**Background**

An injection moulder's automation team fits top-entry take-out robots to its own presses. Each robot's vertical arm ends bare. The team needs a two-sided end-of-arm tool with its flip and swivel wrist: one side takes out a moulding, the other loads inserts. It builds and repairs twelve a year.

**Goals**

- Take a flat round moulding, 420 mm across, up to 2 kg and 80 °C. Touch only its plain land between 300 and 400 mm diameter.
- Pull it off the ejectors with up to 100 N and draw it back at least 20 mm. Its face may lie 8 mm out along the approach.
- Load two inserts at once, 30 to 36 mm in diameter, 40 mm long, up to 0.3 kg each. Push each home with 50 N over at least 40 mm while the arm stands still.
- Swap the two sides in under 2 s. Turn the moulding from upright to face down in under 2 s.
- Drop nothing and hold position when the robot's stop circuit cuts the 24 V; air stays on.
- Let the tool come off the wrist and return to its old position.

**Constraints**

- Insert seats: 12 mm deep, 90 mm apart sideways; the second lies 7 mm higher and 78 mm deeper in the mould.
- Arm: aluminium box, 127 x 95.25 mm, 6.35 mm wall, with two size 15 rails 104 mm apart. Its end may be drilled.
- Supply, down inside the arm: filtered air at 6 bar and 24 V DC, 2 A.
- The arm accelerates upward at up to 8 m/s².
- The mould opens 850 mm. While a part is taken out or loaded, the wrist's drives must stay at least 250 mm above its centre.
- Tool, wrist and the last 300 mm of arm together: at most 35 kg.
- The maker is a small machine shop. It has no dies, patterns or moulds for this job, and one fitter assembles each tool.

## Design

## What turns, and what holds it there

The moulding comes out upright and is laid face down, so the tool needs a flip about a level axis. Swapping the two sides needs a swivel about the working direction.

With 2 kg on the cups, tool and wrist load the flip with an estimated 38 N m at home, and 40 N m with the insert slides out. The level boom loads the swivel with an estimated 24 N m. At 8 m/s² upward, weight counts 1.8 times: 72 N m on the flip and 43 N m on the swivel.

Two inserts pushed at 50 N each, about 0.4 m below the flip axis, add 40 N m at home. The arm stands still then, so the flip needs 80 N m.

## Choices that settle the layout

| Choice | At the brief's limits | Verdict |
|---|---|---|
| Plate and heads side by side, no swivel | The deeper head's fingertips stand 80 mm ahead of the cups and meet the mould first | Loses |
| Two sides at right angles on a swivel | With the plate down, the head axes stand 173 and 263 mm above the swivel axis | Chosen |
| Electric flip | The motor lets go when the 24 V is cut, so it needs a brake as well | Loses |
| Flip cylinder, 50 mm bore | 1,178 N x 54 mm = 64 N m | Too weak |
| Flip cylinder, 63 mm bore | 1,870 N x 54 mm = 101 N m | Chosen |
| Swivel pistons, 50 mm | 1,178 N x 30 mm = 35 N m | Too weak |
| Swivel pistons, 63 mm | 1,870 N x 30 mm = 56 N m | Chosen |

## Flip: more lever at the end with more load

A flat cylinder hangs on a 12 mm pin under the arm and pushes a crank pin 70 mm from the flip axis. The lever is 54 mm at home and 41 mm at 90°. Pulling there, the rod side gives 1,682 N x 41 mm = 69 N m, against an estimated 30 N m, or 54 N m at full acceleration. The turn uses 98 of the 100 mm stroke.

Two 12 mm cheeks carry the swivel housing and turn in sealed 6004 bearings in the side plates. The crank pin lies in both cheeks, so neither carries the rod alone.

## Swivel: the same torque at both ends

Two opposed pistons drive a rack against a 30-tooth, module 2 pinion. A quarter turn takes 30 x π/2 = 47 mm, and the lever stays 30 mm throughout.

The end stops act on the tool itself. Dampers on its base plate meet a fixed pin 105 mm from the axis, so air pressure takes up the play of teeth and key. Over 10 mm of damper stroke the drive puts in 56 x 10/105 = 5.3 J. With swing and weight I estimate 10 J, against the damper's 16 J.

## Taking the moulding

Twelve 20 mm silicone cups sit on a 340 mm circle, so they touch between 320 and 360 mm diameter. At 60 kPa of vacuum they hold 12 x 314 mm² x 0.06 = 226 N. Each stem springs back 10 mm. Fully pressed, a spring gives about 5.7 N, so twelve load the flip with 68 N x 0.51 m = 35 N m. With the weight that makes 73 N m, under the 101.

A 32 mm cylinder draws the plate back 30 mm with 482 N. Cups pressed 8 mm spring out first, so 25 mm would leave only 17 of the 20 mm asked for. Two 12.7 mm rods, 144 mm apart, guide it in double-length ball bushings. The pull of a stuck moulding presses the flip onto its home stop, so air need not carry it.

## Loading the inserts

Each head rides on a twin-rod cylinder with 50 mm stroke, which needs no separate guide. Pushing, its two 16 mm pistons give 241 N.

In the gripper, a 36 mm piston pulls a wedge with 518 N. Its 40° slots turn 8 mm of stroke into 6.7 mm per jaw. Without friction that is 518/3/tan 40° = 206 N a jaw; I count on 70 to 100 N until it is measured. The fingers close to 27 mm and open to 40 mm. A shoulder 24 mm behind their tips pushes the insert, so 16 mm of it stands out for a 12 mm seat.

## Pieces for a shop without dies

| Pieces | Material | Process and what it asks |
|---|---|---|
| Head block, side plates, cheeks, swivel housing | Aluminium 6061-T6 | Milled; related bearing and pin seats bored in one set-up |
| Base, guide and round plates, yoke, tail bar, adapters | Aluminium 6061-T6 | Laser cut from 6.35, 7.94 and 9.53 mm stock; fitted holes finished afterwards |
| Boom, legs, carriers | Aluminium 6063-T6 | Slotted profile, sawn; heads can be shifted for another mould |
| Tool flange | Aluminium 7075-T6 | Milled, keyway broached |
| Swivel and gripper barrels, jaw ring | Aluminium 6061-T6 | Turned; hard anodised where seals or jaws slide |
| Pinion shaft, rack | 42CrMo4 | Teeth cut, induction hardened; journals and rack ground |
| Master jaws | 42CrMo4 | Milled, hardened, sliding faces ground |
| Flip shaft, rod eye | C45 | Turned; milled |
| Cup stems, sleeves | Stainless 303, brass C360 | Turned from hexagon bar |
| Rack bushes | Phosphor bronze | Turned |
| Junction hood, tube holders, eye spacers | Acetal | Milled or turned |

Flip, plate and slide cylinders, dampers, valves, ejectors, bearings, bushings, cups and seals are bought.

## Air, vacuum and the stop circuit

A manifold on the arm feeds both wrist valves and a second manifold on the tool. That one supplies a five-valve island and two ejectors, so only one air line crosses to the tool. Leads cross the flip near its axis, and loops give slack for swivel and slides.

When the 24 V goes, the wrist valves centre and piloted checks lock both axes. The grippers' bistable valves stay put, and the normally open ejectors keep drawing. Each ejector serves the six cups of one half; six alone pull with 113 N, but off the moulding's centre.

On bistable valves a slide or the plate caught in mid-stroke would run on with up to 482 N, and could crush a hand. These three cylinders therefore have closed-centre valves, whose creep is to be tested like the wrist's.

The island takes 5 W, and 6 W more for three closed-centre coils held on. With two wrist coils and both ejectors that makes 4 + 11 + 2 = 17 W, about 0.7 A.

## One fitter, one order

The foot plugs into the arm with eight M6 screws. Head block and flip cylinder follow, then the swivel, built aside. Crank pin, side plates, cross plate and valves close the wrist. The finished tool goes on last.

Four M8 screws and two dowels hold it. The dowels stand 40 and 32 mm from the axis, so it fits one way only. These pins are pressed into holes 0.02 mm under size; the tool's base plate is reamed 0.02 mm over, so a replacement fits. The pivot pin draws out through a plugged hole in the far side plate.

## Check against the brief

| Target | Verdict |
|---|---|
| 2 kg moulding, 100 N pull-off | Pull-off met by size: 226 N at 60 kPa. Carried upright at 8 m/s², the moulding drags 36 N across the cups, which needs friction of 0.16; that and the vacuum on the real surface to be tested |
| Land 300 to 400 mm | Met: 320 to 360 mm |
| 80 °C moulding | Silicone cups chosen for it; to be tested |
| Draw back 20 mm | Met: the plate moves 30 mm, and cups pressed 8 mm leave 22 mm of it |
| 8 mm error | Met: 10 mm |
| Inserts 30 to 36 mm, 0.3 kg | Size met: 27 to 40 mm; grip to be tested |
| 50 N each over 40 mm | Stroke met: 50 mm. At 50 N each the flip needs 80 of 101 N m, but the slides still lack the regulators that keep them near it |
| Seat positions | Met: 90, 7 and 78 mm |
| Quarter turns under 2 s | Set for 1.5 s; to be tested |
| Hold at 8 m/s² | Met on estimated loads: flip 72 of 101 N m at home and 54 of 69 at 90°, swivel 43 of 56 |
| Hold when 24 V is cut | Provided for at wrist, cups, grippers, slides and plate; creep to be tested |
| Tool returns to position | Dowelled; repeatability to be tested |
| 850 mm opening | Met: about 750 mm with slides out, inserts in the fingers and the lead loop behind |
| Drives 250 mm above parts | Met: 316 mm at the nearer insert |
| 24 V, 2 A | Met: about 0.7 A |
| 35 kg | About 29 kg, estimated; to be weighed |

Weak spots, all open until they are settled before release:

- There is no brake or latch. A total push above about 160 N at the heads lifts the wrist off its home stop. One slide can do that with its 241 N once its insert meets the seat's floor. Each slide therefore needs a pressure regulator on its push side, set for 60 to 70 N, or about 1.5 to 1.7 bar; these aren't in the model yet.
- If the air itself fails, the wrist locks, but cups and grippers have only what is trapped in them. A 2 kg moulding could fall on someone, so the ejectors have built-in check valves, and another in the island's supply fitting keeps the air in the grippers, whose bistable valves stay put. A pressure switch where the air enters the robot makes it shift no valve on the tool and lower its load over a fenced-off spot while they hold, as wrist and grippers can no longer move to lay it down. How long that is has to be tested. The trapped air also stays in when the supply is shut off, so it must be let out at the island's hand buttons before anyone works on the tool. Slides, plate and fingers can jump as it goes, so hands must be clear of them. The wrist's trapped air holds the tool up, so the tool must be propped first.
- At home the boom stands 60 mm tall against weight, but pull-off, and weight once it is flipped, bend it across its 30 mm side. That deflection is still to be worked out, for 100 N and for the flipped weight, and then tested.

design.py (build123d, millimetres) builds the pieces and their assembly, and ends with product, the parts list, where each made piece names the folder of its shop programs. Its other words: bodies: what moves as one, the first standing still; joins: how the copies of a body hold; joints: a tree, each at 0 in the pose drawn; stops: copies that meet at the end of a range; loops: pins that close a linkage; couples: gears, screws, belts and cables; followers: pushed along until they touch; springs: their two ends; cables: drawn only; order: each copy with the way it comes from, and how far; show: about six seconds of the product at work; stands: false if it is held, hung or bolted down; mounted: what a wall, door or bench holds; along: threaded on before the wire is fixed; part_of: the larger machine; carries: the load of its use; yearly: how many are made in a year; spec: the ratings, loads, sizes and flows of such a product; drives: what moves each axis; tools: tool points with their payload. Part 1 of 4:

FILE: design.py
"""Two-sided end-of-arm tool on the pneumatic flip and swivel wrist of a take-out robot."""

import math
from functools import cache

from build123d import *


X, Y, Z = Vector(1, 0, 0), Vector(0, 1, 0), Vector(0, 0, 1)
BOTH = (-1, 1)  # near side, far side
AXIS_HEIGHT = 473.5  # swivel axis over the lowest point; the heights below count from this axis

# Threads and screw holes
G18 = 9.73  # G1/8 air port, ISO 228
PITCH = {3: 0.5, 4: 0.7, 5: 0.8, 6: 1, 8: 1.25, G18: 0.907, 10: 1.5, 12: 1, 16: 1.5}
TAP_DRILL = {3: 2.5, 4: 3.3, 5: 4.2, 6: 5, 8: 6.8, G18: 8.8, 10: 8.5, 12: 11, 16: 14.5}
CLEARANCE = {3: 3.4, 4: 4.5, 5: 5.5, 6: 6.6, 8: 9}
COUNTERBORE = {3: 6.5, 4: 8, 5: 9.5, 6: 11, 8: 14}
SINK = {4: 4.5, 5: 5.5, 6: 6.5, 8: 8.5}  # depth of a counterbore that just hides the head
SUNK_HEAD = 2.24  # head over shank, ISO 10642
DRILL_POINT = 0.3  # length of a 118 degree point over its diameter
LEAD_IN = 0.5
WASHER_T, FLANGE_WASHER_T, SEAL_WASHER_T = 2, 3, 1
PORT_DEPTH = {5: 5, G18: 7}
DOWEL_D, DOWEL_L, PRESS = 6, 16, 0.02  # a pin is pressed into a hole that is reamed so much under, and the next piece shuts it in
SLIP = 0.02  # the piece that slides onto a pair of pins is reamed so much over
GRIND = 0.1  # left on a face for the wheel
THIN_PLATE, BASE_T, BAR_T = 6.35, 7.94, 9.53  # stock plate

# Arm: only its lower end, as far as the tool needs it
ARM_W, ARM_D, ARM_WALL, ARM_Z, ARM_L, ARM_EDGE = 127, 95.25, 6.35, 266, 294, 1.5
RAIL_X, RAIL_Z, RAIL_W, RAIL_H, RAIL_L = 52, 416, 15, 12.5, 144  # size 15 profile rail
RAIL_HOLES = [12 + 60 * k for k in range(3)]
RAIL_SINK, RAIL_STOP_L, RAIL_STOP_SINK = 6, 22, 2.5
FOOT_W, FOOT_T, FOOT_FLOOR, PLUG_H, PLUG_WALL, PLUG_PLAY = 140, 12, 4, 56, 11, 0.4
FOOT_SCREW_Z = 311
FOOT_SCREWS = [(s * X, 0) for s in BOTH] + [(s * Y, x) for s in BOTH for x in (-25, 0, 25)]  # face, place across it
HOOD_X, HOOD_Z, HOOD_W, HOOD_L, HOOD_H, HOOD_WALL = 17, 358, 38, 80, 24, 2.5
HOOD_ROOM, HOOD_SCREW, GROMMET_L, GROMMET_H, GROMMET_AT = 62, 35.5, 48, 20, -4.5
BOARD_W, BOARD_L, BOARD_T, BOARD_CORNER, BOARD_AT, BOARD_POST = 30, 50, 1.6, 3, -4.5, 3
BOARD_SCREWS = [(-11, 21), (11, -21)]
BOARD_PLUGS, PLUG_X = [6 * k - 18 for k in range(7)], -1  # bus, two valves, four switches: upright JST PH plugs
CABLE_HEIGHT, HOST_D, BUS_D, SIGNAL_D = 16.5, 5.5, 5, 3  # the cables come in over the plugs, and their cores bend down into them
HOST_HOLE_D, HOST_HOLE_AT = 9, 25
MANIFOLD_L, MANIFOLD_W, MANIFOLD_T, GALLERY_Y, GALLERY_D = 76, 28, 19, 4, 6
MANIFOLD_OUTLETS, MANIFOLD_SCREWS = (-24, -4, 16), [(-28, -9), (28, -9)]
MANIFOLD_Y, MANIFOLD_Z, AIR_HOLE_D = -27, 346, 15
ELBOW = {5: (8, 13, 9), G18: (14, 20, 13)}  # by port: height of the outlet, its reach, body diameter
STRAIGHT_L, CHECK_L, BARB_L = 16, 24, 9

# Wrist frame
FRAME_HALF, FRAME_D, FRAME_TOP, SIDE_T = 57, 76, ARM_Z - FOOT_T, 13
HEAD_BLOCK_H, HEAD_BLOCK_BACK, EAR_H, EAR_T = 30, 47, 60, 18
SIDE_SCREWS = [(s * y, z) for s in BOTH for y, z in ((13, 243), (26, 205))]
SIDE_DOWELS, SIDE_DOWEL_D, SIDE_DOWEL_L = [(s * 26, 222) for s in BOTH], 8, 20  # with the screws they take 460 N m in each side plate's plane
HEAD_BLOCK_SCREWS, HEAD_BLOCK_DOWELS = [(s * 24, y) for s in BOTH for y in (-24, 14)], [(0, -28), (0, 2)]
SPARE_TAPS = [(-24, -15), (-24, -38)]
CLAMP_X, CLAMP_Z, CLAMP_W, CLAMP_L, CLAMP_H, CLAMP_LEAD, CLAMP_SCREW = 9.5, (100, 156), 12, 24, 16, 3.5, -1.5  # on the near side plate's rear edge, from its inner face
FLIP_Y, FLIP_Z, FLIP_BOSS_R, FLIP_RANGE = 35, -28, 40, 90
CROSS_Z, CROSS_H, CROSS_T, CROSS_PROUD, CROSS_WEB, CROSS_RELIEF, CROSS_SCREW = 99, 60, 19, 5, 4, 78, 21
CAP_D, CAP_T, CAP_PCD = 78, 9, 62
CAP_SCREWS = [(CAP_PCD / 2 * math.cos(a), CAP_PCD / 2 * math.sin(a)) for a in map(math.radians, range(45, 360, 90))]
BEARINGS = {"6004": (20, 42, 12, 27), "6205": (25, 52, 15, 33.6)}  # bore, outside, width, inner ring
VALVE_Y, VALVE_Z, VALVE_L, VALVE_W, VALVE_BASE_T, VALVE_BODY_T, VALVE_COIL_T = 18, (213, 49), 64, 38, 28, 32, 26
VALVE_PORTS, VALVE_PASSAGE_Y, VALVE_BASE_SCREWS, VALVE_SCREWS = (-20, 0, 20), 8, [(-11, -9), (11, -9)], [(-22, -6), (22, -6)]
VALVE_BASE_SINK, VALVE_SINK = 8, 5

# Flip drive: a cylinder in the frame pushes a crank on the cradle
PIVOT_Y, PIVOT_Z, PIVOT_D, PIVOT_EYE_W, PIVOT_PLUG_L = FLIP_Y, 236, 12, 16, 10
CRANK_FRONT, CRANK_DOWN = 62, 32  # the crank pin from the flip axis: the rod's lever is 54 mm at home, where the load is greatest, and 41 mm flipped
CRANK_Y, CRANK_Z, CRANK_D = FLIP_Y - CRANK_FRONT, FLIP_Z - CRANK_DOWN, 16
FLAT_BORE, FLAT_W, FLAT_T, FLAT_WALL, FLAT_TOP, FLAT_END, FLAT_STROKE, FLAT_ROD_D, FLAT_PORTS = 63, 76, 60, 3, 22, 164, 100, 20, (28, 156)
EYE_L, EYE_W, EYE_R, EYE_BORE, EYE_PRESS, ROD_THREAD, ROD_NUT = 33, 20, 15, 20, 0.04, 13, 6
FLIP_OUT = math.hypot(PIVOT_Y - CRANK_Y, PIVOT_Z - CRANK_Z)
FLIP_STROKE = FLIP_OUT - math.hypot(PIVOT_Y - FLIP_Y + CRANK_DOWN, PIVOT_Z - FLIP_Z - CRANK_FRONT)
CHEEK_T, CHEEK_FRONT, CHEEK_TOP, CHEEK_BACK, CHEEK_BOTTOM = 12, 42, 164, 149, -76
CRANK_BOSS, LOBE_BOTTOM, LOBE_FOOT, LOBE_NOTCH, SHIM = 14, -104, 3, 3.5, 1
CRANK_SEAT, SPACER_D, EYE_PLAY = 6, 22, 0.2  # the crank pin lies in both cheeks
FLIP_SHAFT_D = 30

# End stops: each is set by its thread and lock nut in a dowelled block
# A 16 J damper takes drive and swing: 9 J at the flip's 90 degrees, 6 J at its home, 10 J at each end of the swivel
DAMPER_L, DAMPER_STROKE, DAMPER_SPARE, NOSE_D, NOSE_L, PLUNGER_D = 70, 10, 1, 16, 14, 6  # the nose guides the plunger and is the fixed stop
SPANNER_ROOM, SPANNER_WAY_W = 22, 16  # a 15 mm box spanner reaches the flip's lock nuts past the cylinder, along a groove in the side plate
STOP_L, STOP_X, SEAL_NUT_H = 50, (FLAT_W + SPANNER_ROOM) / 2, 4
BLOCK_L, BLOCK_H, BLOCK_T, BLOCK_SINK, BLOCK_DOWEL = 44, 28, 18, 9.5, 9
BLOCK_SEAT_L, BLOCK_SEAT_H, BLOCK_SEAT_R = 52, 36, 7  # a block's seat in the side plate
BLOCK_SEAT, SPANNER_WAY = STOP_X + BLOCK_T / 2 - FRAME_HALF, STOP_X + SPANNER_ROOM / 2 - FRAME_HALF  # depths of seat and groove
BLOCK_SCREWS, BLOCK_DOWELS = [(s * 14, -6) for s in BOTH], [(s * 14, 8) for s in BOTH]  # on both sides of the load
BLOCK_AT, UP_BLOCK_AT = 30, 42  # a block's middle behind the stop's face
STRIKER_H, STRIKER_L, STRIKER_Z, STRIKER_LAND = 4, 10, 140, 7
UP_ARM, UP_ANGLE = 95, 36  # the lobe's striker from the flip axis, and degrees under level; its damper lies along its path
STOP_ARM, STOP_PIN_D, STOP_PIN_L, STOP_PIN_GAP = 105, 16, 80, 1  # a pin over the swivel axis stops the tool itself, so the air takes up the play of teeth and key
STOP_BAR_D, STOP_BAR_H, STOP_BAR_SCREW = 42, 26, 14

# Swivel drive: two pistons on a rack turn the tool's shaft
MODULE, TEETH, GEAR_W, BACKLASH, SWIVEL_RANGE = 2, 30, 22, 0.1, 90
PITCH_R = MODULE * TEETH / 2
RACK_Y, RACK_Z, RACK_D, RACK_L, RACK_GAPS = 112, -38, 25, 160, 15
RACK_STROKE = PITCH_R * math.radians(SWIVEL_RANGE)
RACK_PITCH = math.pi * MODULE
RACK_FIRST_GAP = RACK_STROKE / 2 - 11 * RACK_PITCH
HOUSING_HALF, HOUSING_BACK, HOUSING_FRONT, HOUSING_TOP, HOUSING_BOTTOM = 44, -36, 32, 46, -72
GEAR_ROOM_D, GEAR_ROOM_FLOOR, REAR_BEARING_AT, FRONT_BEARING_AT = 68, -15, -30, 14
CHEEK_SINK, TIE_SINK, PISTON_RING_AT = 8.5, 7.5, 4.5
CHEEK_SCREWS = [(-22, 36), (8, 36), (-19, -56), (19, -56)]
BUSH_D, BUSH_PRESS, BUSH_SEAT, BUSH_COLLAR, BUSH_L = 32, 0.07, 14, 35, 23.5
COVER_W, COVER_T, COVER_LIP_D, COVER_SCREW = 86, 5, 44, 33
BORE, BARREL_D, BARREL_L, BARREL_SEAT, PISTON_T, PISTON_SINK = 63, 70, 75, 2, 14, 10
RING_ROOT, RING_CORD, RING_GROOVE = 57, 3.5, 4.8
END_W, END_T, END_CORNER_D, END_SPIGOT, TIE, END_STOP, END_PORT = 72, 15, 96, 9, 28.25, 17, -20
PISTON_MAGNET, END_SWITCH = (48, 60, 4), 4.5  # bore, outside, height: 7 mT at the reed switch, however the piston is turned
OVERRUN = 0.6  # the caps' stop screws catch the pistons only while the tool is off
BREATHER_D, BREATHER_Z = 2.5, 27
BARREL_X = HOUSING_HALF + CHEEK_T - BARREL_SEAT
FLANGE_W, FLANGE_T, FLANGE_Y, HUB_D, FLANGE_SINK = 100, 16, 170, 42, 3.5
FLANGE_SCREW, FLANGE_DOWEL, TOOL_DOWELS = 40, 9, (-40, 32)  # tool face 100 x 100, four M8, two 6 mm dowels at unlike radii: it fits one way only
KEY_W, KEY_H, KEY_L, KEY_SEAT, KEY_AT = 8, 7, 20, 4, 42.5  # DIN 6885 A

# Tool frame
PROFILE, SLOT_W, SLOT_LIP, SLOT_ROOM, SLOT_DEPTH, CORE_D, PROFILE_EDGE = 30, 8.2, 2.2, 16.5, 9, 6.8, 2  # 30 series, slot 8
BOOM_Y, BOOM_LEFT, BOOM_L = FLANGE_Y + BASE_T + PROFILE / 2, -637, 915
LEG_X, LEG_L, LEG_SCREWS = (173, 263), (360, 325), (-55, -100)
BOOM_SCREWS = (-95, 75, *LEG_X)
CARRIER_L, CARRIER_NOSE, LEG_BOLT_SINK = (285, 265), (22, 100), 10
GUSSET_H, GUSSET_L, GUSSET_T, GUSSET_TAB, GUSSET_SEAT = (142, 107), (92, 78), 16, 8, 20
TONGUE_W, TONGUE_H, TONGUE_FROM, TONGUE_RAMP = 8, 1.8, 8, 7  # in the profiles' slots
TOOL_MANIFOLD_X, TOOL_MANIFOLD_Z = -140, 2
ISLAND_X, ISLAND_Z, ISLAND_W, ISLAND_H, ISLAND_T, ISLAND_SCREWS = 2, 106, 56, 84, 36, [(-22, -36), (22, 36)]
EJECTOR_X, EJECTOR_SCREW, EJECTOR_FOOT, EJECTOR_H, ISLAND_FOOT = (-140, -78), 22, 12, 38, 12
HOLDER_T, HOLDER_H, HOLDER_HOLE, HOLDER_HOLE_D, HOLDER_X = 12, 12, 8.5, 7, (-400, -250)
BAND_AT, BAND_L, BAND_W, BAND_T, BAND_HEAD, BAND_TAIL, LOOP_TUBE_D = (-745, 182, -15), 26, 3.6, 1, 5, 30, 4  # the tie on the tube loop at the boom's end

# Suction plate and its stroke
PLATE_X, PLATE_D, WINDOW_D, WINDOW_PITCH, CUP_R, CUPS = -540, 400, 72, 126, 170, 12
STANDOFF_Z, STANDOFF_D, STANDOFF_L, STANDOFF_STUD = 118, 28, 35, 18
GUIDE_Z, GUIDE_D, GUIDE_L, BALL_BUSH_D, BALL_BUSH_L, BALL_BUSH_FLANGE, BALL_BUSH_SCREW = 72, 12.7, 175, 22.225, 60.3, 6.35, 16.7  # 1/2 inch, double length, 7/8 inch outside
BAR_W, GUIDE_PLATE_W, GUIDE_SCREW_X = 22, 32, 32
YOKE_TAPS = [s * GUIDE_Z + k * 7.5 for s in BOTH for k in BOTH]  # spare M4 holes in its outer edge
PUSHER_W, PUSHER_L, PUSHER_ROD, PUSHER_SCREW, PUSHER_SINK, PLATE_STROKE, PUSHER_PORTS = 45, 63, 7, 17, 6, 30, (11, 55)  # compact cylinder, 32 bore, 34 mm hole square
GUIDE_Y = FLANGE_Y + BASE_T - BAR_T
TAIL_Y = GUIDE_Y - PUSHER_L - PUSHER_ROD
PLATE_Y = TAIL_Y + GUIDE_L + BAR_T + STANDOFF_L
STAR_AF, STAR_H, STAR_STUD, STAR_BORE, STAR_PORT = 25.4, 14, 28, 10, 6
STAR_SHANK_D, STAR_SHANK_L, STAR_RING, STAR_GLAND_D, STAR_GLAND_L, STAR_RING_AT = 18, 9.4, 1.5, 20.4, 3.2, 2
HEX_AF, SLEEVE_L, SLEEVE_HEAD, SLEEVE_PITCH, SLEEVE_BORE, SLEEVE_FLOOR = 14.287, 22, 9, 1, 7, 2
STEM_TAIL_D, STEM_HEAD, STEM_PORT, CUP_STROKE, SPRING_L, CUP_D, CUP_H = 4, 14, 9.5, 10, 17, 20, 12
SPRING_D, SPRING_WIRE, SPRING_COILS, SPRING_FREE = 6.5, 0.5, 8, 25
CLIP_D, CLIP_T = 3.2, 0.6  # DIN 6799

# Heads: a slide and a three-jaw wedge gripper on each leg
TWIN_T, TWIN_W, TWIN_L, TWIN_GAP, TWIN_PLATE, TWIN_STROKE, TWIN_RODS = 21, 54, 100, 3, 10, 50, 14  # twin-rod cylinder, 16 bore
TWIN_SCREWS, TWIN_SEAT, TWIN_TAPS, TWIN_PORTS = (22, 78), 14, (0, 22), (22, 90)
HEAD_DROP = (22, 50)  # gripper axis under the carrier's
GRIP_D, GRIP_L, GRIP_BORE, GRIP_BORE_L, GRIP_FLAT, GRIP_PORTS, GRIP_PORT_X, GRIP_SWITCH = 56, 42, 36, 28, 25, (7.5, 26.5), -5, (7, 35)
GRIP_PILOT_D, GRIP_PILOT_L, GRIP_PCD, GRIP_COVER_PCD, GRIP_COVER_ANGLE = 30, 2, 44, 48, 35
REAR_T, REAR_SPIGOT, REAR_RING_AT, GRIP_PISTON_L, GRIP_RING_ROOT, GRIP_RING_GROOVE, BOLT_SINK = 6, 6, 2.7, 14, 32.5, 2.7, 7
STEM_D, STEM_SEAT, STEM_RING_ROOT, STEM_RING_AT, WEDGE_STROKE, WEDGE_ANGLE = 14, 1.5, 11.5, 12.5, 8, 40
FIN_T, FIN_H, FIN_R, PIN_D, PIN_L, PIN_R, PIN_Z = 4.8, 8, 22, 4, 12, 18, 4.5
JAW_RING_D, JAW_RING_BORE, JAW_RING_L, JAW_RING_FLOOR, FRONT_D, FRONT_T = 66, 16, 23, 5, 70, 3.04
JAW_W, JAW_IN, JAW_BOSS_W, JAW_BOSS_H, JAW_BOSS_IN, JAW_SLIT, JAW_SCREWS, JAW_PLAY = 14, 8, 8, 6, 16, 5.2, (20.5, 29), 0.06
JAW_H = JAW_RING_L - JAW_RING_FLOOR
JAW_STROKE = WEDGE_STROKE * math.tan(math.radians(WEDGE_ANGLE))
WEDGE_STEM_L = GRIP_L + JAW_RING_FLOOR + PIN_Z - FIN_H / 2 - (REAR_SPIGOT + GRIP_PISTON_L - STEM_SEAT)
FIN_ANGLES, JAW_ANGLES, BOLT_ANGLES, REAR_ANGLES = (0, 120, 240), (30, 150, 270), (90, 210, 330), (60, 180, 300)
FINGER_IN, FINGER_OUT, FINGER_W, FINGER_L, FINGER_GROOVE, FINGER_FOOT, FINGER_TIP = 13.5, 38, 19, 62, 2.5, 10, 3  # for inserts of 28 to 40 mm
FINGER_STEP, FINGER_DEPTH = 4, 24  # the shoulder that pushes an insert home
SWITCH_L, SWITCH_W, SWITCH_H, SWITCH_EYE, SWITCH_THREAD = 30, 7, 5, 6, 4
SWITCH_REED, SWITCH_SLOT = 16, 4  # the reed from the screw, and how far its slot lets it be set


def at(x, y, z, up=Z, right=None):
    """A place whose own z points along up and whose own x points along right."""
    return Plane((x, y, z), right or (X if abs(up.X) < 0.9 else Y), up).location


def aimed(spot, way, face):
    """A stop's place: z runs from its face to its tail, y toward the plate that carries its block."""
    return at(*spot, way, face.cross(way))


def spots(up, points):
    return Locations(*[at(*p, up) for p in points])


def polar(r, angle):
    return r * math.cos(math.radians(angle)), r * math.sin(math.radians(angle))


def square(half):
    return [(a * half, b * half) for a in BOTH for b in BOTH]


def chamfered(profile):
    """A turned profile of (diameter, z); a third number chamfers that corner."""
    out = []
    for k, (d, z, *size) in enumerate(profile):
        for other in (profile[k - 1], profile[(k + 1) % len(profile)]) if size else ():
            run = math.hypot((other[0] - d) / 2, other[1] - z)
            out.append((d + (other[0] - d) * size[0] / run, z + (other[1] - z) * size[0] / run))
        out += [] if size else [(d, z)]
    return out


def half_section(profile):
    with BuildSketch(Plane.XZ) as sketch:
        Polygon(*[(d / 2, z) for d, z in chamfered(profile)], align=None)
    return sketch.sketch


def outline(corners, plane=Plane.XY):
    """A polygon of (u, v); a third number rounds that corner."""
    with BuildSketch(plane) as sketch:
        Polygon(*[c[:2] for c in corners], align=None)
        for u, v, *radius in corners:
            if radius:
                fillet(sketch.vertices().sort_by_distance((u, v, 0))[0], radius[0])
    return sketch.sketch


class Drilled(BasePartObject):
    """A stepped hole down from z = 0, as (diameter, depth) along its wall."""

    def __init__(self, *wall):
        points = [(0, 0), *wall] + ([(0, wall[-1][1])] if wall[-1][0] else [])
        face = Face(Wire.make_polygon([(d / 2, 0, -depth) for d, depth in points]))
        super().__init__(Solid.revolve(face, 360, Axis.Z), mode=Mode.SUBTRACT)


def through(d, length):
    Drilled((d, 0), (d, length))


def blind(d, depth):
    Drilled((d, 0), (d, depth), (0, depth + DRILL_POINT * d))


def tapped(d, depth, drilled=None):
    core, drilled = TAP_DRILL[d], drilled or depth + 3 * PITCH[d]
    Drilled((d, 0), (d, depth), (core, depth), (core, drilled), (0, drilled + DRILL_POINT * core))


def counterbored(d, length, sink):
    Drilled((COUNTERBORE[d], 0), (COUNTERBORE[d], sink), (CLEARANCE[d], sink), (CLEARANCE[d], length))


def countersunk(d, length):
    Drilled((SUNK_HEAD * d, 0), (CLEARANCE[d], (SUNK_HEAD * d - CLEARANCE[d]) / 2), (CLEARANCE[d], length))


def seat(d, depth):
    """A reamed or bored hole with its lead-in."""
    Drilled((d + 2 * LEAD_IN, 0), (d, LEAD_IN), (d, depth))


def dowel_hole(depth, d=DOWEL_D - PRESS):
    core = round(d) - 0.2
    Drilled((d + 2 * LEAD_IN, 0), (d, LEAD_IN), (d, depth), (core, depth), (core, depth + 1), (0, depth + 1 + DRILL_POINT * core))


LOW, HIGH = (Align.CENTER, Align.CENTER, Align.MIN), (Align.CENTER, Align.CENTER, Align.MAX)


# ---------------------------------------------------------------- arm


def on_arm_face(way, across, z, half_w=ARM_W / 2, half_d=ARM_D / 2):
    return at(way.X * half_w or across, way.Y * half_d or across, z, way)


@cache
def make_arm_tube():
    front, right = -ARM_D / 2, ARM_W / 2
    with BuildPart() as tube:
        with BuildSketch():
            RectangleRounded(ARM_W, ARM_D, ARM_EDGE)
            Rectangle(ARM_W - 2 * ARM_WALL, ARM_D - 2 * ARM_WALL, mode=Mode.SUBTRACT)
        extrude(amount=ARM_L)  # the arm goes on upward to the host robot's carriage
        with Locations((0, 0, -ARM_Z)):
            with Locations(*[on_arm_face(way, across, FOOT_SCREW_Z) for way, across in FOOT_SCREWS]):
                through(CLEARANCE[6], ARM_WALL)
            with spots(-Y, [(s * RAIL_X, front, RAIL_Z + z) for s in BOTH for z in RAIL_HOLES]):
                through(4, ARM_WALL)
            with spots(-Y, [(s * RAIL_X, front, RAIL_Z - RAIL_STOP_L / 2) for s in BOTH]):
                through(5, ARM_WALL)
            with spots(-Y, [(HOOD_X, front, HOOD_Z + s * HOOD_SCREW) for s in BOTH] + [(HOOD_X + x, front, HOOD_Z + BOARD_AT + z) for x, z in BOARD_SCREWS]):
                through(3, ARM_WALL)
            with spots(-Y, [(HOOD_X, front, HOOD_Z + HOST_HOLE_AT)]):
                through(HOST_HOLE_D, ARM_WALL)
            with spots(X, [(right, MANIFOLD_Y - y, MANIFOLD_Z + x) for x, y in MANIFOLD_SCREWS]):
                through(4, ARM_WALL)
            with spots(X, [(right, MANIFOLD_Y - GALLERY_Y, MANIFOLD_Z + MANIFOLD_L / 2 + ELBOW[G18][0])]):
                through(AIR_HOLE_D, ARM_WALL)
    return tube.part


@cache
def make_arm_foot():
    w, d = ARM_W - 2 * ARM_WALL - PLUG_PLAY, ARM_D - 2 * ARM_WALL - PLUG_PLAY
    with BuildPart() as foot:
        with BuildSketch():
            RectangleRounded(FOOT_W, ARM_D, 3)
        extrude(amount=FOOT_T)
        with BuildSketch(Plane.XY.offset(FOOT_T)):  # plug inside the arm
            RectangleRounded(w, d, 5)
        extrude(amount=PLUG_H)
        chamfer(foot.faces().sort_by(Axis.Z)[-1].edges(), 2 * LEAD_IN)
        with BuildSketch(Plane.XY.offset(FOOT_T + PLUG_H)):
            RectangleRounded(w - 2 * PLUG_WALL, d - 2 * PLUG_WALL, 11)
        extrude(amount=FOOT_FLOOR - PLUG_H, mode=Mode.SUBTRACT)
        with Locations(*[on_arm_face(way, across, FOOT_SCREW_Z - FRAME_TOP, w / 2, d / 2) for way, across in FOOT_SCREWS]):
            through(6, PLUG_WALL)
        with spots(-Z, [(x, y, 0) for x, y in HEAD_BLOCK_SCREWS]):
            through(8, FOOT_T + FOOT_FLOOR)
        with spots(-Z, [(x, y, 0) for x, y in HEAD_BLOCK_DOWELS]):
            dowel_hole(DOWEL_L / 2 + 0.5, DOWEL_D + SLIP)
    return foot.part


@cache
def make_rail_stop():
    with BuildPart() as stop:
        with BuildSketch():
            RectangleRounded(RAIL_W, RAIL_STOP_L, 1.5)
        extrude(amount=RAIL_H)
        with Locations((0, 0, RAIL_H)):
            counterbored(5, RAIL_H, RAIL_STOP_SINK)
    return stop.part


@cache
def make_junction_hood():
    with BuildPart() as hood:
        with BuildSketch():
            RectangleRounded(HOOD_W, HOOD_L, 3)
        extrude(amount=HOOD_H)
        with BuildSketch():
            RectangleRounded(HOOD_W - 2 * HOOD_WALL, HOOD_ROOM, 3.5)
        extrude(amount=HOOD_H - HOOD_WALL, mode=Mode.SUBTRACT)
        with Locations((HOOD_W / 2, GROMMET_AT, 0)):
            Box(4 * HOOD_WALL, GROMMET_L, GROMMET_H, align=LOW, mode=Mode.SUBTRACT)
        with Locations(*[(0, s * HOOD_SCREW, HOOD_H) for s in BOTH]):
            through(CLEARANCE[3], HOOD_H)
    return hood.part


@cache
def make_junction_board():
    with BuildPart() as board:
        with BuildSketch():
            RectangleRounded(BOARD_W, BOARD_L, BOARD_CORNER)
            with Locations(*BOARD_SCREWS):
                Circle(1.6, mode=Mode.SUBTRACT)
        extrude(amount=BOARD_T)
    return board.part


@cache
def make_air_manifold():
    with BuildPart() as block:
        with BuildSketch():
            RectangleRounded(MANIFOLD_L, MANIFOLD_W, 1.5)
        extrude(amount=MANIFOLD_T)
        with spots(X, [(MANIFOLD_L / 2, GALLERY_Y, MANIFOLD_T / 2)]):
            tapped(G18, PORT_DEPTH[G18])
            blind(GALLERY_D, MANIFOLD_L / 2 - MANIFOLD_OUTLETS[0])
        with spots(Y, [(x, MANIFOLD_W / 2, MANIFOLD_T / 2) for x in MANIFOLD_OUTLETS]):
            tapped(G18, PORT_DEPTH[G18] - 0.5)
        with Locations(*[(x, y, MANIFOLD_T) for x, y in MANIFOLD_SCREWS]):
            counterbored(4, MANIFOLD_T, SINK[4])
    return block.part


# ---------------------------------------------------------------- wrist frame and flip


@cache
def make_head_block():
    low = FRAME_TOP - HEAD_BLOCK_H
    front, back, notch, end = -FRAME_D / 2, HEAD_BLOCK_BACK, PIVOT_EYE_W / 2 + 0.2, PIVOT_Y - 22
    with BuildPart() as block:
        extrude(outline([(-FRAME_HALF, front), (FRAME_HALF, front), (FRAME_HALF, back), (notch, back, 1), (notch, end, 7), (-notch, end, 7), (-notch, back, 1), (-FRAME_HALF, back)]), HEAD_BLOCK_H, Z)
        with Locations(*[(s * (FRAME_HALF - EAR_T / 2), front, 0) for s in BOTH]):
            Box(EAR_T, back - front, EAR_H - HEAD_BLOCK_H, align=(Align.CENTER, Align.MIN, Align.MAX))
        with spots(-Z, [(x, y, 0) for x, y in HEAD_BLOCK_SCREWS]):
            counterbored(8, HEAD_BLOCK_H, SINK[8])
        with spots(Z, [(x, y, HEAD_BLOCK_H) for x, y in HEAD_BLOCK_DOWELS]):
            dowel_hole(DOWEL_L / 2)
        with spots(-X, [(-FRAME_HALF, PIVOT_Y, PIVOT_Z - low)]):
            seat(PIVOT_D, 2 * FRAME_HALF)
        for s in BOTH:
            with spots(s * X, [(s * FRAME_HALF, y, z - low) for y, z in SIDE_SCREWS if z > low]):
                tapped(8, 17)
            with spots(s * X, [(s * FRAME_HALF, y, z - low) for y, z in SIDE_SCREWS if z < low]):
                through(8, EAR_T)
            with spots(s * X, [(s * FRAME_HALF, y, z - low) for y, z in SIDE_DOWELS]):
                dowel_hole(SIDE_DOWEL_L / 2, SIDE_DOWEL_D - PRESS)
    return block.part


CROSS_SCREW_AT = (CROSS_T + CROSS_PROUD) / 2
CROSS_SCREWS = [(CROSS_SCREW_AT - CROSS_PROUD - FRAME_D / 2, CROSS_Z + s * CROSS_SCREW) for s in BOTH]
UP_WAY = Vector(0, *polar(1, UP_ANGLE))  # the way that the lobe's striker runs as the flip arrives
UP_STOP = aimed(Vector(-STOP_X, FLIP_Y, FLIP_Z) + X.cross(UP_WAY) * UP_ARM, UP_WAY, -X)
HOME_STOPS = [aimed((s * STOP_X, CHEEK_FRONT - STRIKER_H, STRIKER_Z), -Y, s * X) for s in BOTH]
SWIVEL_STOPS = [aimed((-STOP_PIN_D / 2, FLANGE_Y - BLOCK_T / 2, STOP_ARM), -X, Y), aimed((STOP_ARM, FLANGE_Y - BLOCK_T / 2, -STOP_PIN_D / 2), -Z, Y)]
FLIP_BLOCKS = [UP_STOP * Pos(0, 0, UP_BLOCK_AT), *[stop * Pos(0, 0, BLOCK_AT) for stop in HOME_STOPS]]
SWIVEL_BLOCKS = [stop * Pos(0, 0, BLOCK_AT) for stop in SWIVEL_STOPS]


def under(blocks, points):
    """Where the screws or dowels of these blocks enter the plate that carries them."""
    return [(block * Pos(x, BLOCK_T / 2, z)).position for block in blocks for x, z in points]


def side_plate(blocks):
    half, bottom, ear = FRAME_D / 2, FLIP_Z - FLIP_BOSS_R, FRAME_TOP - EAR_H
    with BuildPart() as plate:
        with BuildSketch(Plane.YZ) as shape:
            add(outline([(-half, bottom + 28, 10), (-half + 28, bottom, 10), (FLIP_Y, bottom), (half, FLIP_Z), (half, ear - 18, 20), (HEAD_BLOCK_BACK, ear, 10), (HEAD_BLOCK_BACK, FRAME_TOP), (-half, FRAME_TOP)]))
            with Locations((FLIP_Y, FLIP_Z)):
                Circle(FLIP_BOSS_R)
            fillet(shape.vertices().sort_by_distance((half, FLIP_Z + FLIP_BOSS_R, 0))[0], 12)
        extrude(amount=SIDE_T, dir=X)
        seats = [Plane((0, block.position.Y, block.position.Z), Plane(block).z_dir, X) for block in blocks]
        with BuildSketch(*seats):
            RectangleRounded(BLOCK_SEAT_H, BLOCK_SEAT_L, BLOCK_SEAT_R)
        extrude(amount=BLOCK_SEAT, mode=Mode.SUBTRACT)
        with BuildSketch(*seats):
            Rectangle(2 * FRAME_D, SPANNER_WAY_W)
        extrude(amount=SPANNER_WAY, mode=Mode.SUBTRACT)
        with spots(X, [(SIDE_T, FLIP_Y, FLIP_Z)]):
            seat(BEARINGS["6004"][1], SIDE_T)
        with spots(X, [(SIDE_T, FLIP_Y + y, FLIP_Z + z) for y, z in CAP_SCREWS]):
            through(5, SIDE_T)
        with spots(X, [(SIDE_T, y, z) for y, z in SIDE_SCREWS]):
            counterbored(8, SIDE_T, SINK[8])
        with spots(X, [(SIDE_T, y, z) for y, z in CROSS_SCREWS]):
            counterbored(5, SIDE_T, SINK[5])
        with spots(X, [(SIDE_T, p.Y, p.Z) for p in under(blocks, BLOCK_SCREWS)]):
            through(6, SIDE_T)
        with spots(-X, [(BLOCK_SEAT, p.Y, p.Z) for p in under(blocks, BLOCK_DOWELS)]):
            dowel_hole(DOWEL_L - BLOCK_DOWEL + 0.5, DOWEL_D + SLIP)
        with spots(-X, [(0, y, z) for y, z in SIDE_DOWELS]):
            seat(SIDE_DOWEL_D + SLIP, SIDE_T)
    return plate.part


@cache
def make_far_side_plate():
    with BuildPart() as plate:
        add(side_plate(FLIP_BLOCKS[2:]))
        with spots(X, [(SIDE_T, PIVOT_Y, PIVOT_Z)]):  # the pivot pin is drawn out here
            through(16, SIDE_T)
    return plate.part


@cache
def make_near_side_plate():
    with BuildPart() as plate:
        add(mirror(side_plate(FLIP_BLOCKS[:2]), Plane.YZ, mode=Mode.PRIVATE))
        with spots(-X, [(-SIDE_T, VALVE_Y + y, z + x) for z in VALVE_Z for x, y in VALVE_BASE_SCREWS] + [(-SIDE_T, y, z) for y, z in SPARE_TAPS]):
            through(5, SIDE_T)
        with spots(Y, [(-CLAMP_X - CLAMP_SCREW, FRAME_D / 2, z) for z in CLAMP_Z]):
            tapped(3, 7)
    return plate.part


PIVOT_PIN_D, PIVOT_L = PIVOT_D - 0.05, 2 * FRAME_HALF + SIDE_T - PIVOT_PLUG_L
PIVOT_PIN = [(0, 0), (PIVOT_PIN_D, 0, 1), (PIVOT_PIN_D, PIVOT_L, LEAD_IN), (0, PIVOT_L)]


@cache
def make_pivot_pin():
    with BuildPart() as pin:
        revolve(half_section(PIVOT_PIN), Axis.Z)
        with Locations((0, 0, PIVOT_L)):  # for a puller
            tapped(6, 10)
    return pin.part


@cache
def make_cross_plate():
    with BuildPart() as plate:
        Box(2 * FRAME_HALF, CROSS_H, CROSS_T, align=LOW)
        with Locations((0, 0, CROSS_WEB)):  # room for the swinging cylinder
            Box(CROSS_RELIEF, CROSS_H, CROSS_T, align=LOW, mode=Mode.SUBTRACT)
        for s in BOTH:
            with spots(s * X, [(s * FRAME_HALF, k * CROSS_SCREW, CROSS_SCREW_AT) for k in BOTH]):
                tapped(5, 10)
    return plate.part


@cache
def make_damper_block():
    with BuildPart() as block:
        with BuildSketch(Plane.XZ):
            RectangleRounded(BLOCK_L, BLOCK_H, 1.5)
        extrude(amount=BLOCK_T / 2, both=True)
        with Locations((0, 0, BLOCK_H / 2)):
            through(12, BLOCK_H)
        with spots(-Y, [(x, -BLOCK_T / 2, z) for x, z in BLOCK_SCREWS]):
            counterbored(6, BLOCK_T, BLOCK_SINK)
        with spots(Y, [(x, BLOCK_T / 2, z) for x, z in BLOCK_DOWELS]):
            dowel_hole(BLOCK_DOWEL)
    return block.part


@cache
def make_valve_base():
    with BuildPart() as base:
        with BuildSketch():
            RectangleRounded(VALVE_L, VALVE_W, 1.5)
        extrude(amount=VALVE_BASE_T)
        with spots(Y, [(x, VALVE_W / 2, VALVE_BASE_T / 2) for x in VALVE_PORTS]):
            tapped(G18, PORT_DEPTH[G18], 13)
        with Locations(*[(x, VALVE_PASSAGE_Y, VALVE_BASE_T) for x in VALVE_PORTS]):
            blind(5, VALVE_BASE_T / 2)
        with Locations(*[(x, y, VALVE_BASE_T) for x, y in VALVE_BASE_SCREWS]):
            counterbored(5, VALVE_BASE_T, VALVE_BASE_SINK)
        with Locations(*[(x, y, VALVE_BASE_T) for x, y in VALVE_SCREWS]):
            tapped(4, 10)
    return base.part


CAP_SPIGOT, CAP_PILOT_D = SIDE_T - BEARINGS["6004"][2], BEARINGS["6004"][1] - 0.06
BEARING_CAP = [(0, 6.5), (35, 6.5), (35, -CAP_SPIGOT), (CAP_PILOT_D, -CAP_SPIGOT, 0.3), (CAP_PILOT_D, 0), (CAP_D, 0), (CAP_D, CAP_T, 1.5), (0, CAP_T)]


@cache
def make_bearing_cap():
    with BuildPart() as cap:
        revolve(half_section(BEARING_CAP), Axis.Z)
        with Locations(*[(x, y, CAP_T) for x, y in CAP_SCREWS]):
            countersunk(5, CAP_T)
    return cap.part


FLIP_SHAFT_HALF, FLIP_JOURNAL = FRAME_HALF + BEARINGS["6004"][2] - 0.3, BEARINGS["6004"][0]
FLIP_SHAFT = [(0, -FLIP_SHAFT_HALF), (FLIP_JOURNAL, -FLIP_SHAFT_HALF, LEAD_IN), (FLIP_JOURNAL, -HOUSING_HALF), (FLIP_SHAFT_D, -HOUSING_HALF, LEAD_IN),
              (FLIP_SHAFT_D, HOUSING_HALF, LEAD_IN), (FLIP_JOURNAL, HOUSING_HALF), (FLIP_JOURNAL, FLIP_SHAFT_HALF, LEAD_IN), (0, FLIP_SHAFT_HALF)]


@cache
def make_flip_shaft():
    with BuildPart() as shaft:
        revolve(half_section(FLIP_SHAFT), Axis.Z)
        with Locations(*[at(0, 0, s * FLIP_SHAFT_HALF, s * Z) for s in BOTH]):
            tapped(8, 16)
    return shaft.part


CHEEK_OUT, CRANK_PIN_D = HOUSING_HALF + CHEEK_T, CRANK_D - 0.03
CRANK_START, CRANK_END, SPACER_L = LEAD_IN - CHEEK_OUT, HOUSING_HALF + CRANK_SEAT, HOUSING_HALF - EYE_W / 2 - EYE_PLAY
CRANK_PIN = [(0, CRANK_START), (CRANK_PIN_D, CRANK_START, LEAD_IN), (CRANK_PIN_D, CRANK_END, LEAD_IN), (0, CRANK_END)]
EYE_SPACER = [(CRANK_D + 0.2, 0, LEAD_IN), (SPACER_D, 0, LEAD_IN), (SPACER_D, SPACER_L, LEAD_IN), (CRANK_D + 0.2, SPACER_L, LEAD_IN)]


@cache
def make_crank_pin():
    with BuildPart() as pin:
        revolve(half_section(CRANK_PIN), Axis.Z)
        with Locations(at(0, 0, CRANK_END), at(0, 0, CRANK_START, -Z)):  # for its screw, and for a puller
            tapped(6, 12)
    return pin.part


@cache
def make_eye_spacer():
    with BuildPart() as spacer:
        revolve(half_section(EYE_SPACER), Axis.Z)
    return spacer.part


@cache
def make_rod_eye():
    with BuildPart() as eye:
        with BuildSketch():
            Circle(EYE_R)
            Polygon((-EYE_R, 0), (EYE_R, 0), (11, EYE_L), (-11, EYE_L), align=None)
        extrude(amount=EYE_W / 2, both=True)
        with Locations((0, 0, EYE_W / 2)):
            seat(EYE_BORE, EYE_W)
        with spots(Y, [(0, EYE_L, 0)]):
            tapped(12, ROD_THREAD + 2)
    return eye.part


CHEEK_BORE, BUSH_HOLE = FLIP_JOURNAL + 0.03, BUSH_COLLAR + 0.06


STOP_BAR_Y = FLANGE_Y - STOP_PIN_GAP - STOP_PIN_L + STOP_BAR_D / 2
STOP_BAR_SCREWS = [(STOP_BAR_Y + s * STOP_BAR_SCREW, STOP_ARM) for s in BOTH]
LOBE_FRONT, LOBE_WAY = CRANK_Y - CRANK_BOSS, X.cross(UP_WAY)


def on_lobe(radius, behind=0):
    """A point of the lobe: so far from the flip axis along the striker's seat, and so far behind that seat."""
    spot = Vector(0, FLIP_Y, FLIP_Z) - UP_WAY * radius - LOBE_WAY * (STRIKER_H + behind)
    return spot.Y, spot.Z


def cheek_plate(underside):
    with BuildPart() as cheek:
        with BuildSketch(Plane.YZ):
            add(outline([(CHEEK_FRONT, CHEEK_TOP), (CHEEK_FRONT, 0, 12), (FLIP_Y - 15, 0, 20), (LOBE_FRONT, CRANK_Z + 9, 12), *underside,
                         (CHEEK_BACK, CHEEK_BOTTOM, 5), (CHEEK_BACK, CHEEK_TOP, CHEEK_BACK - CHEEK_FRONT - 4)]))
        extrude(amount=CHEEK_T, dir=X)
        with spots(X, [(CHEEK_T, FLIP_Y, FLIP_Z)]):
            seat(CHEEK_BORE, CHEEK_T)
        with spots(X, [(CHEEK_T, RACK_Y, RACK_Z)]):
            seat(BARREL_D, BARREL_SEAT)
            through(BUSH_HOLE, CHEEK_T)
        with spots(X, [(CHEEK_T, RACK_Y + y, RACK_Z + z) for y, z in square(TIE)]):
            through(6, CHEEK_T)
        with spots(X, [(CHEEK_T, RACK_Y + y, z) for y, z in CHEEK_SCREWS] + [(CHEEK_T, y, z) for y, z in STOP_BAR_SCREWS]):
            counterbored(6, CHEEK_T, CHEEK_SINK)
        with spots(-X, [(0, STOP_BAR_Y, STOP_ARM)]):
            seat(DOWEL_D, CHEEK_T)
        with spots(-Y, [(CHEEK_T / 2, CHEEK_FRONT, STRIKER_Z)]):
            tapped(6, STRIKER_L + 1.5)
    return cheek.part


@cache
def make_far_cheek():
    with BuildPart() as cheek:
        add(cheek_plate([(LOBE_FRONT, CHEEK_BOTTOM, CRANK_Z - CHEEK_BOTTOM)]))
        with spots(-X, [(0, CRANK_Y, CRANK_Z)]):
            seat(CRANK_D, CRANK_SEAT)
        with spots(X, [(CHEEK_T, CRANK_Y, CRANK_Z)]):
            countersunk(6, CHEEK_T)
    return cheek.part


@cache
def make_near_cheek():
    root, tip = UP_ARM - STRIKER_LAND - LOBE_NOTCH, UP_ARM + STRIKER_LAND
    heel = (on_lobe(tip)[1] - LOBE_BOTTOM) / LOBE_WAY.Z
    lobe = [(LOBE_FRONT, CRANK_Z - 4, 12), (*on_lobe(root), LOBE_NOTCH), (*on_lobe(tip), 1), (*on_lobe(tip, heel), 8), (LOBE_FOOT, LOBE_BOTTOM, 20), (CHEEK_FRONT + 8, CHEEK_BOTTOM, 20)]
    with BuildPart() as cheek:
        add(mirror(cheek_plate(lobe), Plane.YZ, mode=Mode.PRIVATE))
        with spots(-X, [(-CHEEK_T, CRANK_Y, CRANK_Z)]):
            seat(CRANK_D, CHEEK_T)
        with spots(LOBE_WAY, [(-CHEEK_T / 2, *on_lobe(UP_ARM))]):
            tapped(6, STRIKER_L + 1.5)
    return cheek.part


@cache
def make_stop_bar():
    with BuildPart() as bar:
        Box(2 * HOUSING_HALF, STOP_BAR_D, STOP_BAR_H)
        with spots(Y, [(0, STOP_BAR_D / 2, 0)]):
            seat(STOP_PIN_D - PRESS, STOP_BAR_D)
        for s in BOTH:
            with spots(s * X, [(s * HOUSING_HALF, k * STOP_BAR_SCREW, 0) for k in BOTH]):
                tapped(6, 14)
            with spots(s * X, [(s * HOUSING_HALF, 0, 0)]):
                dowel_hole(DOWEL_L / 2)
    return bar.part


# ---------------------------------------------------------------- swivel


@cache
def make_swivel_housing():
    outer = BEARINGS["6004"][1]
    with BuildPart() as housing:
        with Locations((0, HOUSING_BACK, HOUSING_BOTTOM)):
            Box(2 * HOUSING_HALF, HOUSING_FRONT - HOUSING_BACK, HOUSING_TOP - HOUSING_BOTTOM, align=(Align.CENTER, Align.MIN, Align.MIN))
        with spots(Y, [(0, HOUSING_FRONT, 0)]):
            seat(GEAR_ROOM_D, HOUSING_FRONT - GEAR_ROOM_FLOOR)
        with spots(Y, [(0, GEAR_ROOM_FLOOR, 0)]):
            seat(outer, GEAR_ROOM_FLOOR - REAR_BEARING_AT)
            through(outer - 7, GEAR_ROOM_FLOOR - REAR_BEARING_AT + 2)
        with spots(-Y, [(0, HOUSING_BACK, BREATHER_Z)]):  # vents the rooms behind both pistons
            through(BREATHER_D, GEAR_ROOM_FLOOR - HOUSING_BACK)
        with spots(Y, [(x, HOUSING_FRONT, z) for x, z in square(COVER_SCREW)]):
            tapped(5, 8.5)
        for s in BOTH:
            with spots(s * X, [(s * HOUSING_HALF, 0, RACK_Z)]):
                seat(BUSH_D, HOUSING_HALF)
            with spots(s * X, [(s * HOUSING_HALF, y, z) for y, z in CHEEK_SCREWS]):
                tapped(6, 14)
    return housing.part


@cache
def make_swivel_cover():
    outer, width = BEARINGS["6205"][1:3]
    spigot = HOUSING_FRONT - FRONT_BEARING_AT + 1
    with BuildPart() as cover:
        with BuildSketch():
            RectangleRounded(COVER_W, COVER_W, 6)
        extrude(amount=COVER_T)
        Cylinder(GEAR_ROOM_D / 2 - 0.02, spigot, align=HIGH)
        chamfer(cover.faces().sort_by(Axis.Z)[0].edges(), LEAD_IN)
        with spots(-Z, [(0, 0, -spigot)]):
            seat(outer, width + 1)
            through(COVER_LIP_D, spigot + COVER_T)
        with Locations(*[(x, y, COVER_T) for x, y in square(COVER_SCREW)]):
            countersunk(5, COVER_T)
    return cover.part


PINION_BACK, PINION_FRONT = REAR_BEARING_AT + 0.5, FLANGE_Y - RACK_Y - FLANGE_SINK - 0.3
REAR_SHOULDER, TIP_D, PINION_D = REAR_BEARING_AT + BEARINGS["6004"][2], MODULE * (TEETH + 2), BEARINGS["6205"][0]
PINION_SHAFT = [(0, PINION_BACK), (FLIP_JOURNAL, PINION_BACK, LEAD_IN), (FLIP_JOURNAL, REAR_SHOULDER), (26, REAR_SHOULDER), (26, -GEAR_W / 2, 1), (TIP_D, -GEAR_W / 2), (TIP_D, GEAR_W / 2),
                (32, GEAR_W / 2, 1), (32, FRONT_BEARING_AT), (PINION_D, FRONT_BEARING_AT), (PINION_D, PINION_FRONT, LEAD_IN), (0, PINION_FRONT)]


def tooth_gap():
    """The gap between two involute teeth of 20 degrees, about +x."""
    base, root = PITCH_R * math.cos(math.radians(20)), PITCH_R - 1.25 * MODULE
    involute = lambda r: math.tan(math.acos(base / r)) - math.acos(base / r)
    half = lambda r: math.degrees((math.pi * MODULE + 2 * BACKLASH) / 4 / PITCH_R + involute(r) - involute(PITCH_R))
    radii = [base + (TIP_D / 2 + 0.5 - base) * (k / 5) ** 1.5 for k in range(6)]
    with BuildSketch() as gap:
        with BuildLine():
            for s in BOTH:
                Spline(*[polar(r, s * half(r)) for r in radii])
                Line(polar(base, s * half(base)), polar(root, s * half(base) * 0.8))
            for r, angle in ((root, half(base) * 0.8), (radii[-1], half(radii[-1]))):
                Line(polar(r, -angle), polar(r, angle))
        make_face()
    return gap.sketch


@cache
def make_pinion_shaft():
    with BuildPart() as shaft:
        revolve(half_section(PINION_SHAFT), Axis.Z)
        with BuildSketch():
            with PolarLocations(0, TEETH, 180 / TEETH):
                add(tooth_gap())
        extrude(amount=GEAR_W / 2, both=True, mode=Mode.SUBTRACT)
        with BuildSketch(Plane((PINION_D / 2 - KEY_SEAT, 0, KEY_AT), Z, X)):
            SlotOverall(KEY_L, KEY_W)
        extrude(amount=KEY_H, mode=Mode.SUBTRACT)
        with Locations((0, 0, PINION_FRONT)):
            tapped(10, 19)
    return shaft.part


RACK_BAR_D, RACK_LINE = RACK_D - 0.05, -RACK_Z - PITCH_R
RACK = [(0, -RACK_L / 2), (RACK_BAR_D, -RACK_L / 2, LEAD_IN), (RACK_BAR_D, RACK_L / 2, LEAD_IN), (0, RACK_L / 2)]


@cache
def make_rack():
    half = lambda depth: math.pi * MODULE / 4 + BACKLASH / 2 - depth * math.tan(math.radians(20))
    low, high = 1.25 * MODULE, -1.25 * MODULE
    with BuildPart() as rack:
        revolve(half_section(RACK), Axis.Z)
        with Locations((0, RACK_LINE + MODULE, 0)):
            Box(RACK_D, RACK_D, RACK_L, align=(Align.CENTER, Align.MIN, Align.CENTER), mode=Mode.SUBTRACT)
        with BuildSketch(Plane.YZ):
            with Locations(*[(RACK_LINE, RACK_FIRST_GAP + k * RACK_PITCH) for k in range(RACK_GAPS)]):
                Polygon((-low, -half(low)), (-high, -half(high)), (-high, half(high)), (-low, half(low)), align=None)
        extrude(amount=RACK_D, both=True, mode=Mode.SUBTRACT)
        with Locations(*[at(0, 0, s * RACK_L / 2, s * Z) for s in BOTH]):
            tapped(8, 18)
    return rack.part


BUSH_BORE = RACK_D + 0.04  # closes to the rack's size when pressed in
RACK_BUSH = [(BUSH_BORE, 0, LEAD_IN), (BUSH_D + BUSH_PRESS, 0, LEAD_IN), (BUSH_D + BUSH_PRESS, BUSH_SEAT), (BUSH_COLLAR, BUSH_SEAT), (BUSH_COLLAR, BUSH_L, LEAD_IN), (BUSH_BORE, BUSH_L, LEAD_IN)]


@cache
def make_rack_bush():
    with BuildPart() as bush:
        revolve(half_section(RACK_BUSH), Axis.Z)
    return bush.part


BARREL = [(BORE, 0, 1), (BARREL_D - 0.06, 0, 0.3), (BARREL_D - 0.06, BARREL_L, 0.3), (BORE, BARREL_L, 1)]


@cache
def make_swivel_barrel():
    with BuildPart() as barrel:
        revolve(half_section(BARREL), Axis.Z)
    return barrel.part


def ring_groove(d, root, width, middle):
    return [(d, middle - width / 2), (root, middle - width / 2), (root, middle + width / 2), (d, middle + width / 2)]


PISTON_D, PISTON_SEAT = BORE - 0.3, 1.5  # the rack guides it, and only its ring touches the barrel
MAGNET_SEAT = PISTON_T - PISTON_MAGNET[2]

SWIVEL_PISTON = [(CLEARANCE[8], 0), (RACK_D, 0), (RACK_D, -PISTON_SEAT), (PISTON_D, -PISTON_SEAT, LEAD_IN), *ring_groove(PISTON_D, RING_ROOT, RING_GROOVE, PISTON_RING_AT),
                 (PISTON_D, MAGNET_SEAT, LEAD_IN), (PISTON_MAGNET[0] - 0.1, MAGNET_SEAT), (PISTON_MAGNET[0] - 0.1, PISTON_T, 0.3), (16, PISTON_T), (16, PISTON_T - PISTON_SINK), (CLEARANCE[8], PISTON_T - PISTON_SINK)]


@cache
def make_swivel_piston():
    with BuildPart() as piston:
        revolve(half_section(SWIVEL_PISTON), Axis.Z)
    return piston.part


END_CAP = [(0, -END_SPIGOT), (BORE - 0.06, -END_SPIGOT, LEAD_IN), *ring_groove(BORE - 0.06, RING_ROOT, RING_GROOVE, -END_SPIGOT / 2), (BORE - 0.06, 0), (END_CORNER_D, 0), (END_CORNER_D, END_T), (0, END_T)]


@cache
def make_end_cap():
    with BuildPart() as cap:
        revolve(half_section(END_CAP), Axis.Z)
        Box(END_W, END_W, 2 * END_T, mode=Mode.INTERSECT)
        with Locations(*[(x, y, END_T) for x, y in square(TIE)]):
            counterbored(6, END_T, TIE_SINK)
        with Locations((-END_STOP, 0, END_T)):
            through(12, END_T + END_SPIGOT)
        with Locations((0, END_PORT, END_T)):
            tapped(G18, PORT_DEPTH[G18])
            through(5, END_T + END_SPIGOT)
        with spots(Y, [(0, END_W / 2, END_SWITCH)]):
            tapped(3, 6)
    return cap.part


HUB_L = FLANGE_Y - RACK_Y - FRONT_BEARING_AT - BEARINGS["6205"][2] - SHIM
HUB_BORE, KEYWAY_TO = PINION_D + 0.02, PINION_D / 2 + KEY_H - KEY_SEAT + 0.3


@cache
def make_tool_flange():
    with BuildPart() as flange:
        with BuildSketch():
            RectangleRounded(FLANGE_W, FLANGE_W, 10)
        extrude(amount=-FLANGE_T)
        Cylinder(HUB_D / 2, HUB_L, align=HIGH)
        with spots(-Z, [(0, 0, -HUB_L)]):
            seat(HUB_BORE, HUB_L)
        through(36, FLANGE_SINK)
        Box(KEYWAY_TO, KEY_W, HUB_L, align=(Align.MIN, Align.CENTER, Align.MAX), mode=Mode.SUBTRACT)
        with Locations(*square(FLANGE_SCREW)):
            through(8, FLANGE_T)
        with Locations(*[(0, y) for y in TOOL_DOWELS]):
            dowel_hole(FLANGE_DOWEL)
    return flange.part


# ---------------------------------------------------------------- tool frame


def t_slot(middle, angle):
    """The corners of one slot, for the face that lies at that angle from a core at middle."""
    face, room = PROFILE / 2, SLOT_ROOM / 2
    side = [(face, SLOT_W / 2), (face - SLOT_LIP, SLOT_W / 2), (face - SLOT_LIP, room), (face - 5, room), (face - SLOT_DEPTH, room - SLOT_DEPTH + 5)]
    c, s = polar(1, angle)
    return [(u * c - v * s, middle + u * s + v * c) for u, v in [(u, -v) for u, v in side] + side[::-1]]


def profile_corners(cores):
    top, face = cores[-1] + PROFILE / 2, PROFILE / 2
    half = [p for core in cores for p in t_slot(core, 0)] + [(face, top, PROFILE_EDGE)] + t_slot(cores[-1], 90) + [(-face, top, PROFILE_EDGE)]
    return half + [(-x, -y, *radius) for x, y, *radius in half]


BOOM_CORES = (-PROFILE / 2, PROFILE / 2)
BOOM_DUCT = [(s * x, s * y) for s in BOTH for x, y in [(12.8, -4.7), (12.8, 4.7), (9.2, 4.7), (5, 9), (-5, 9), (-9.2, 4.7)]]


def profile_section(cores, duct=None):
    with BuildSketch() as section:
        add(outline(profile_corners(cores)))
        with Locations(*[(0, y) for y in cores]):
            Circle(CORE_D / 2, mode=Mode.SUBTRACT)
        if duct:
            Polygon(*duct, align=None, mode=Mode.SUBTRACT)
    return section.sketch


@cache
def make_boom():
    with BuildPart() as boom:
        extrude(profile_section(BOOM_CORES, BOOM_DUCT), BOOM_L, Z)
    return boom.part


LEG_THREAD = 20


def leg(length):
    with BuildPart() as bar:
        extrude(profile_section((0,)), length, Z)
        with spots(-Z, [(0, 0, 0)]):
            through(8, LEG_THREAD)
    return bar.part


@cache
def make_near_leg():
    return leg(LEG_L[0])


@cache
def make_far_leg():
    return leg(LEG_L[1])


def carrier_bar(length, nose):
    with BuildPart() as bar:
        extrude(profile_section((0,)), -length, Z)
        with spots(-Y, [(0, -PROFILE / 2, -nose)]):
            counterbored(8, PROFILE, LEG_BOLT_SINK)
    return bar.part


@cache
def make_near_carrier():
    return carrier_bar(CARRIER_L[0], CARRIER_NOSE[0])


@cache
def make_far_carrier():
    return carrier_bar(CARRIER_L[1], CARRIER_NOSE[1])


BASE_SCREWS = [(x, z) for x in BOOM_SCREWS for z in BOOM_CORES] + [(x, z) for x in LEG_X for z in LEG_SCREWS]
BASE_TAPS = [(TOOL_MANIFOLD_X + y, TOOL_MANIFOLD_Z - x) for x, y in MANIFOLD_SCREWS] + [(ISLAND_X + x, ISLAND_Z + z) for x, z in ISLAND_SCREWS]


@cache
def make_base_plate():
    right, left, edge = LEG_X[1] + PROFILE / 2, LEG_X[0] - PROFILE / 2, FLANGE_W / 2 + 4
    with BuildPart() as plate:
        with BuildSketch():
            add(outline([(-156, -38, 6), (-75, -38, 15), (-60, -edge, 10), (125, -edge, 15), (left, -115, 8), (right, -115, 6), (right, PROFILE, 6), (95, PROFILE, 20), (edge, 60, 20), (32, 152, 6),
                         (-28, 152, 10), (-edge, 130, 8), (-edge, 78, 20), (-72, 42, 12), (-156, 42, 6)]))
            Circle(12, mode=Mode.SUBTRACT)
        extrude(amount=BASE_T)
        with Locations(*[(x, z, BASE_T) for x, z in square(FLANGE_SCREW)]):
            through(CLEARANCE[8], BASE_T)
        with Locations(*[(x, z, BASE_T) for x, z in BASE_SCREWS]):
            through(CLEARANCE[6], BASE_T)
        with Locations(*[(x, z, BASE_T) for x, z in BASE_TAPS]):
            through(4, BASE_T)
        with Locations(*[(p.X, p.Z, BASE_T) for p in under(SWIVEL_BLOCKS, BLOCK_SCREWS)]):
            through(6, BASE_T)
        with Locations(*[(x, 0, BASE_T) for x in TOOL_DOWELS], *[(p.X, p.Z, BASE_T) for p in under(SWIVEL_BLOCKS, BLOCK_DOWELS)]):
            seat(DOWEL_D + SLIP, BASE_T)
    return plate.part
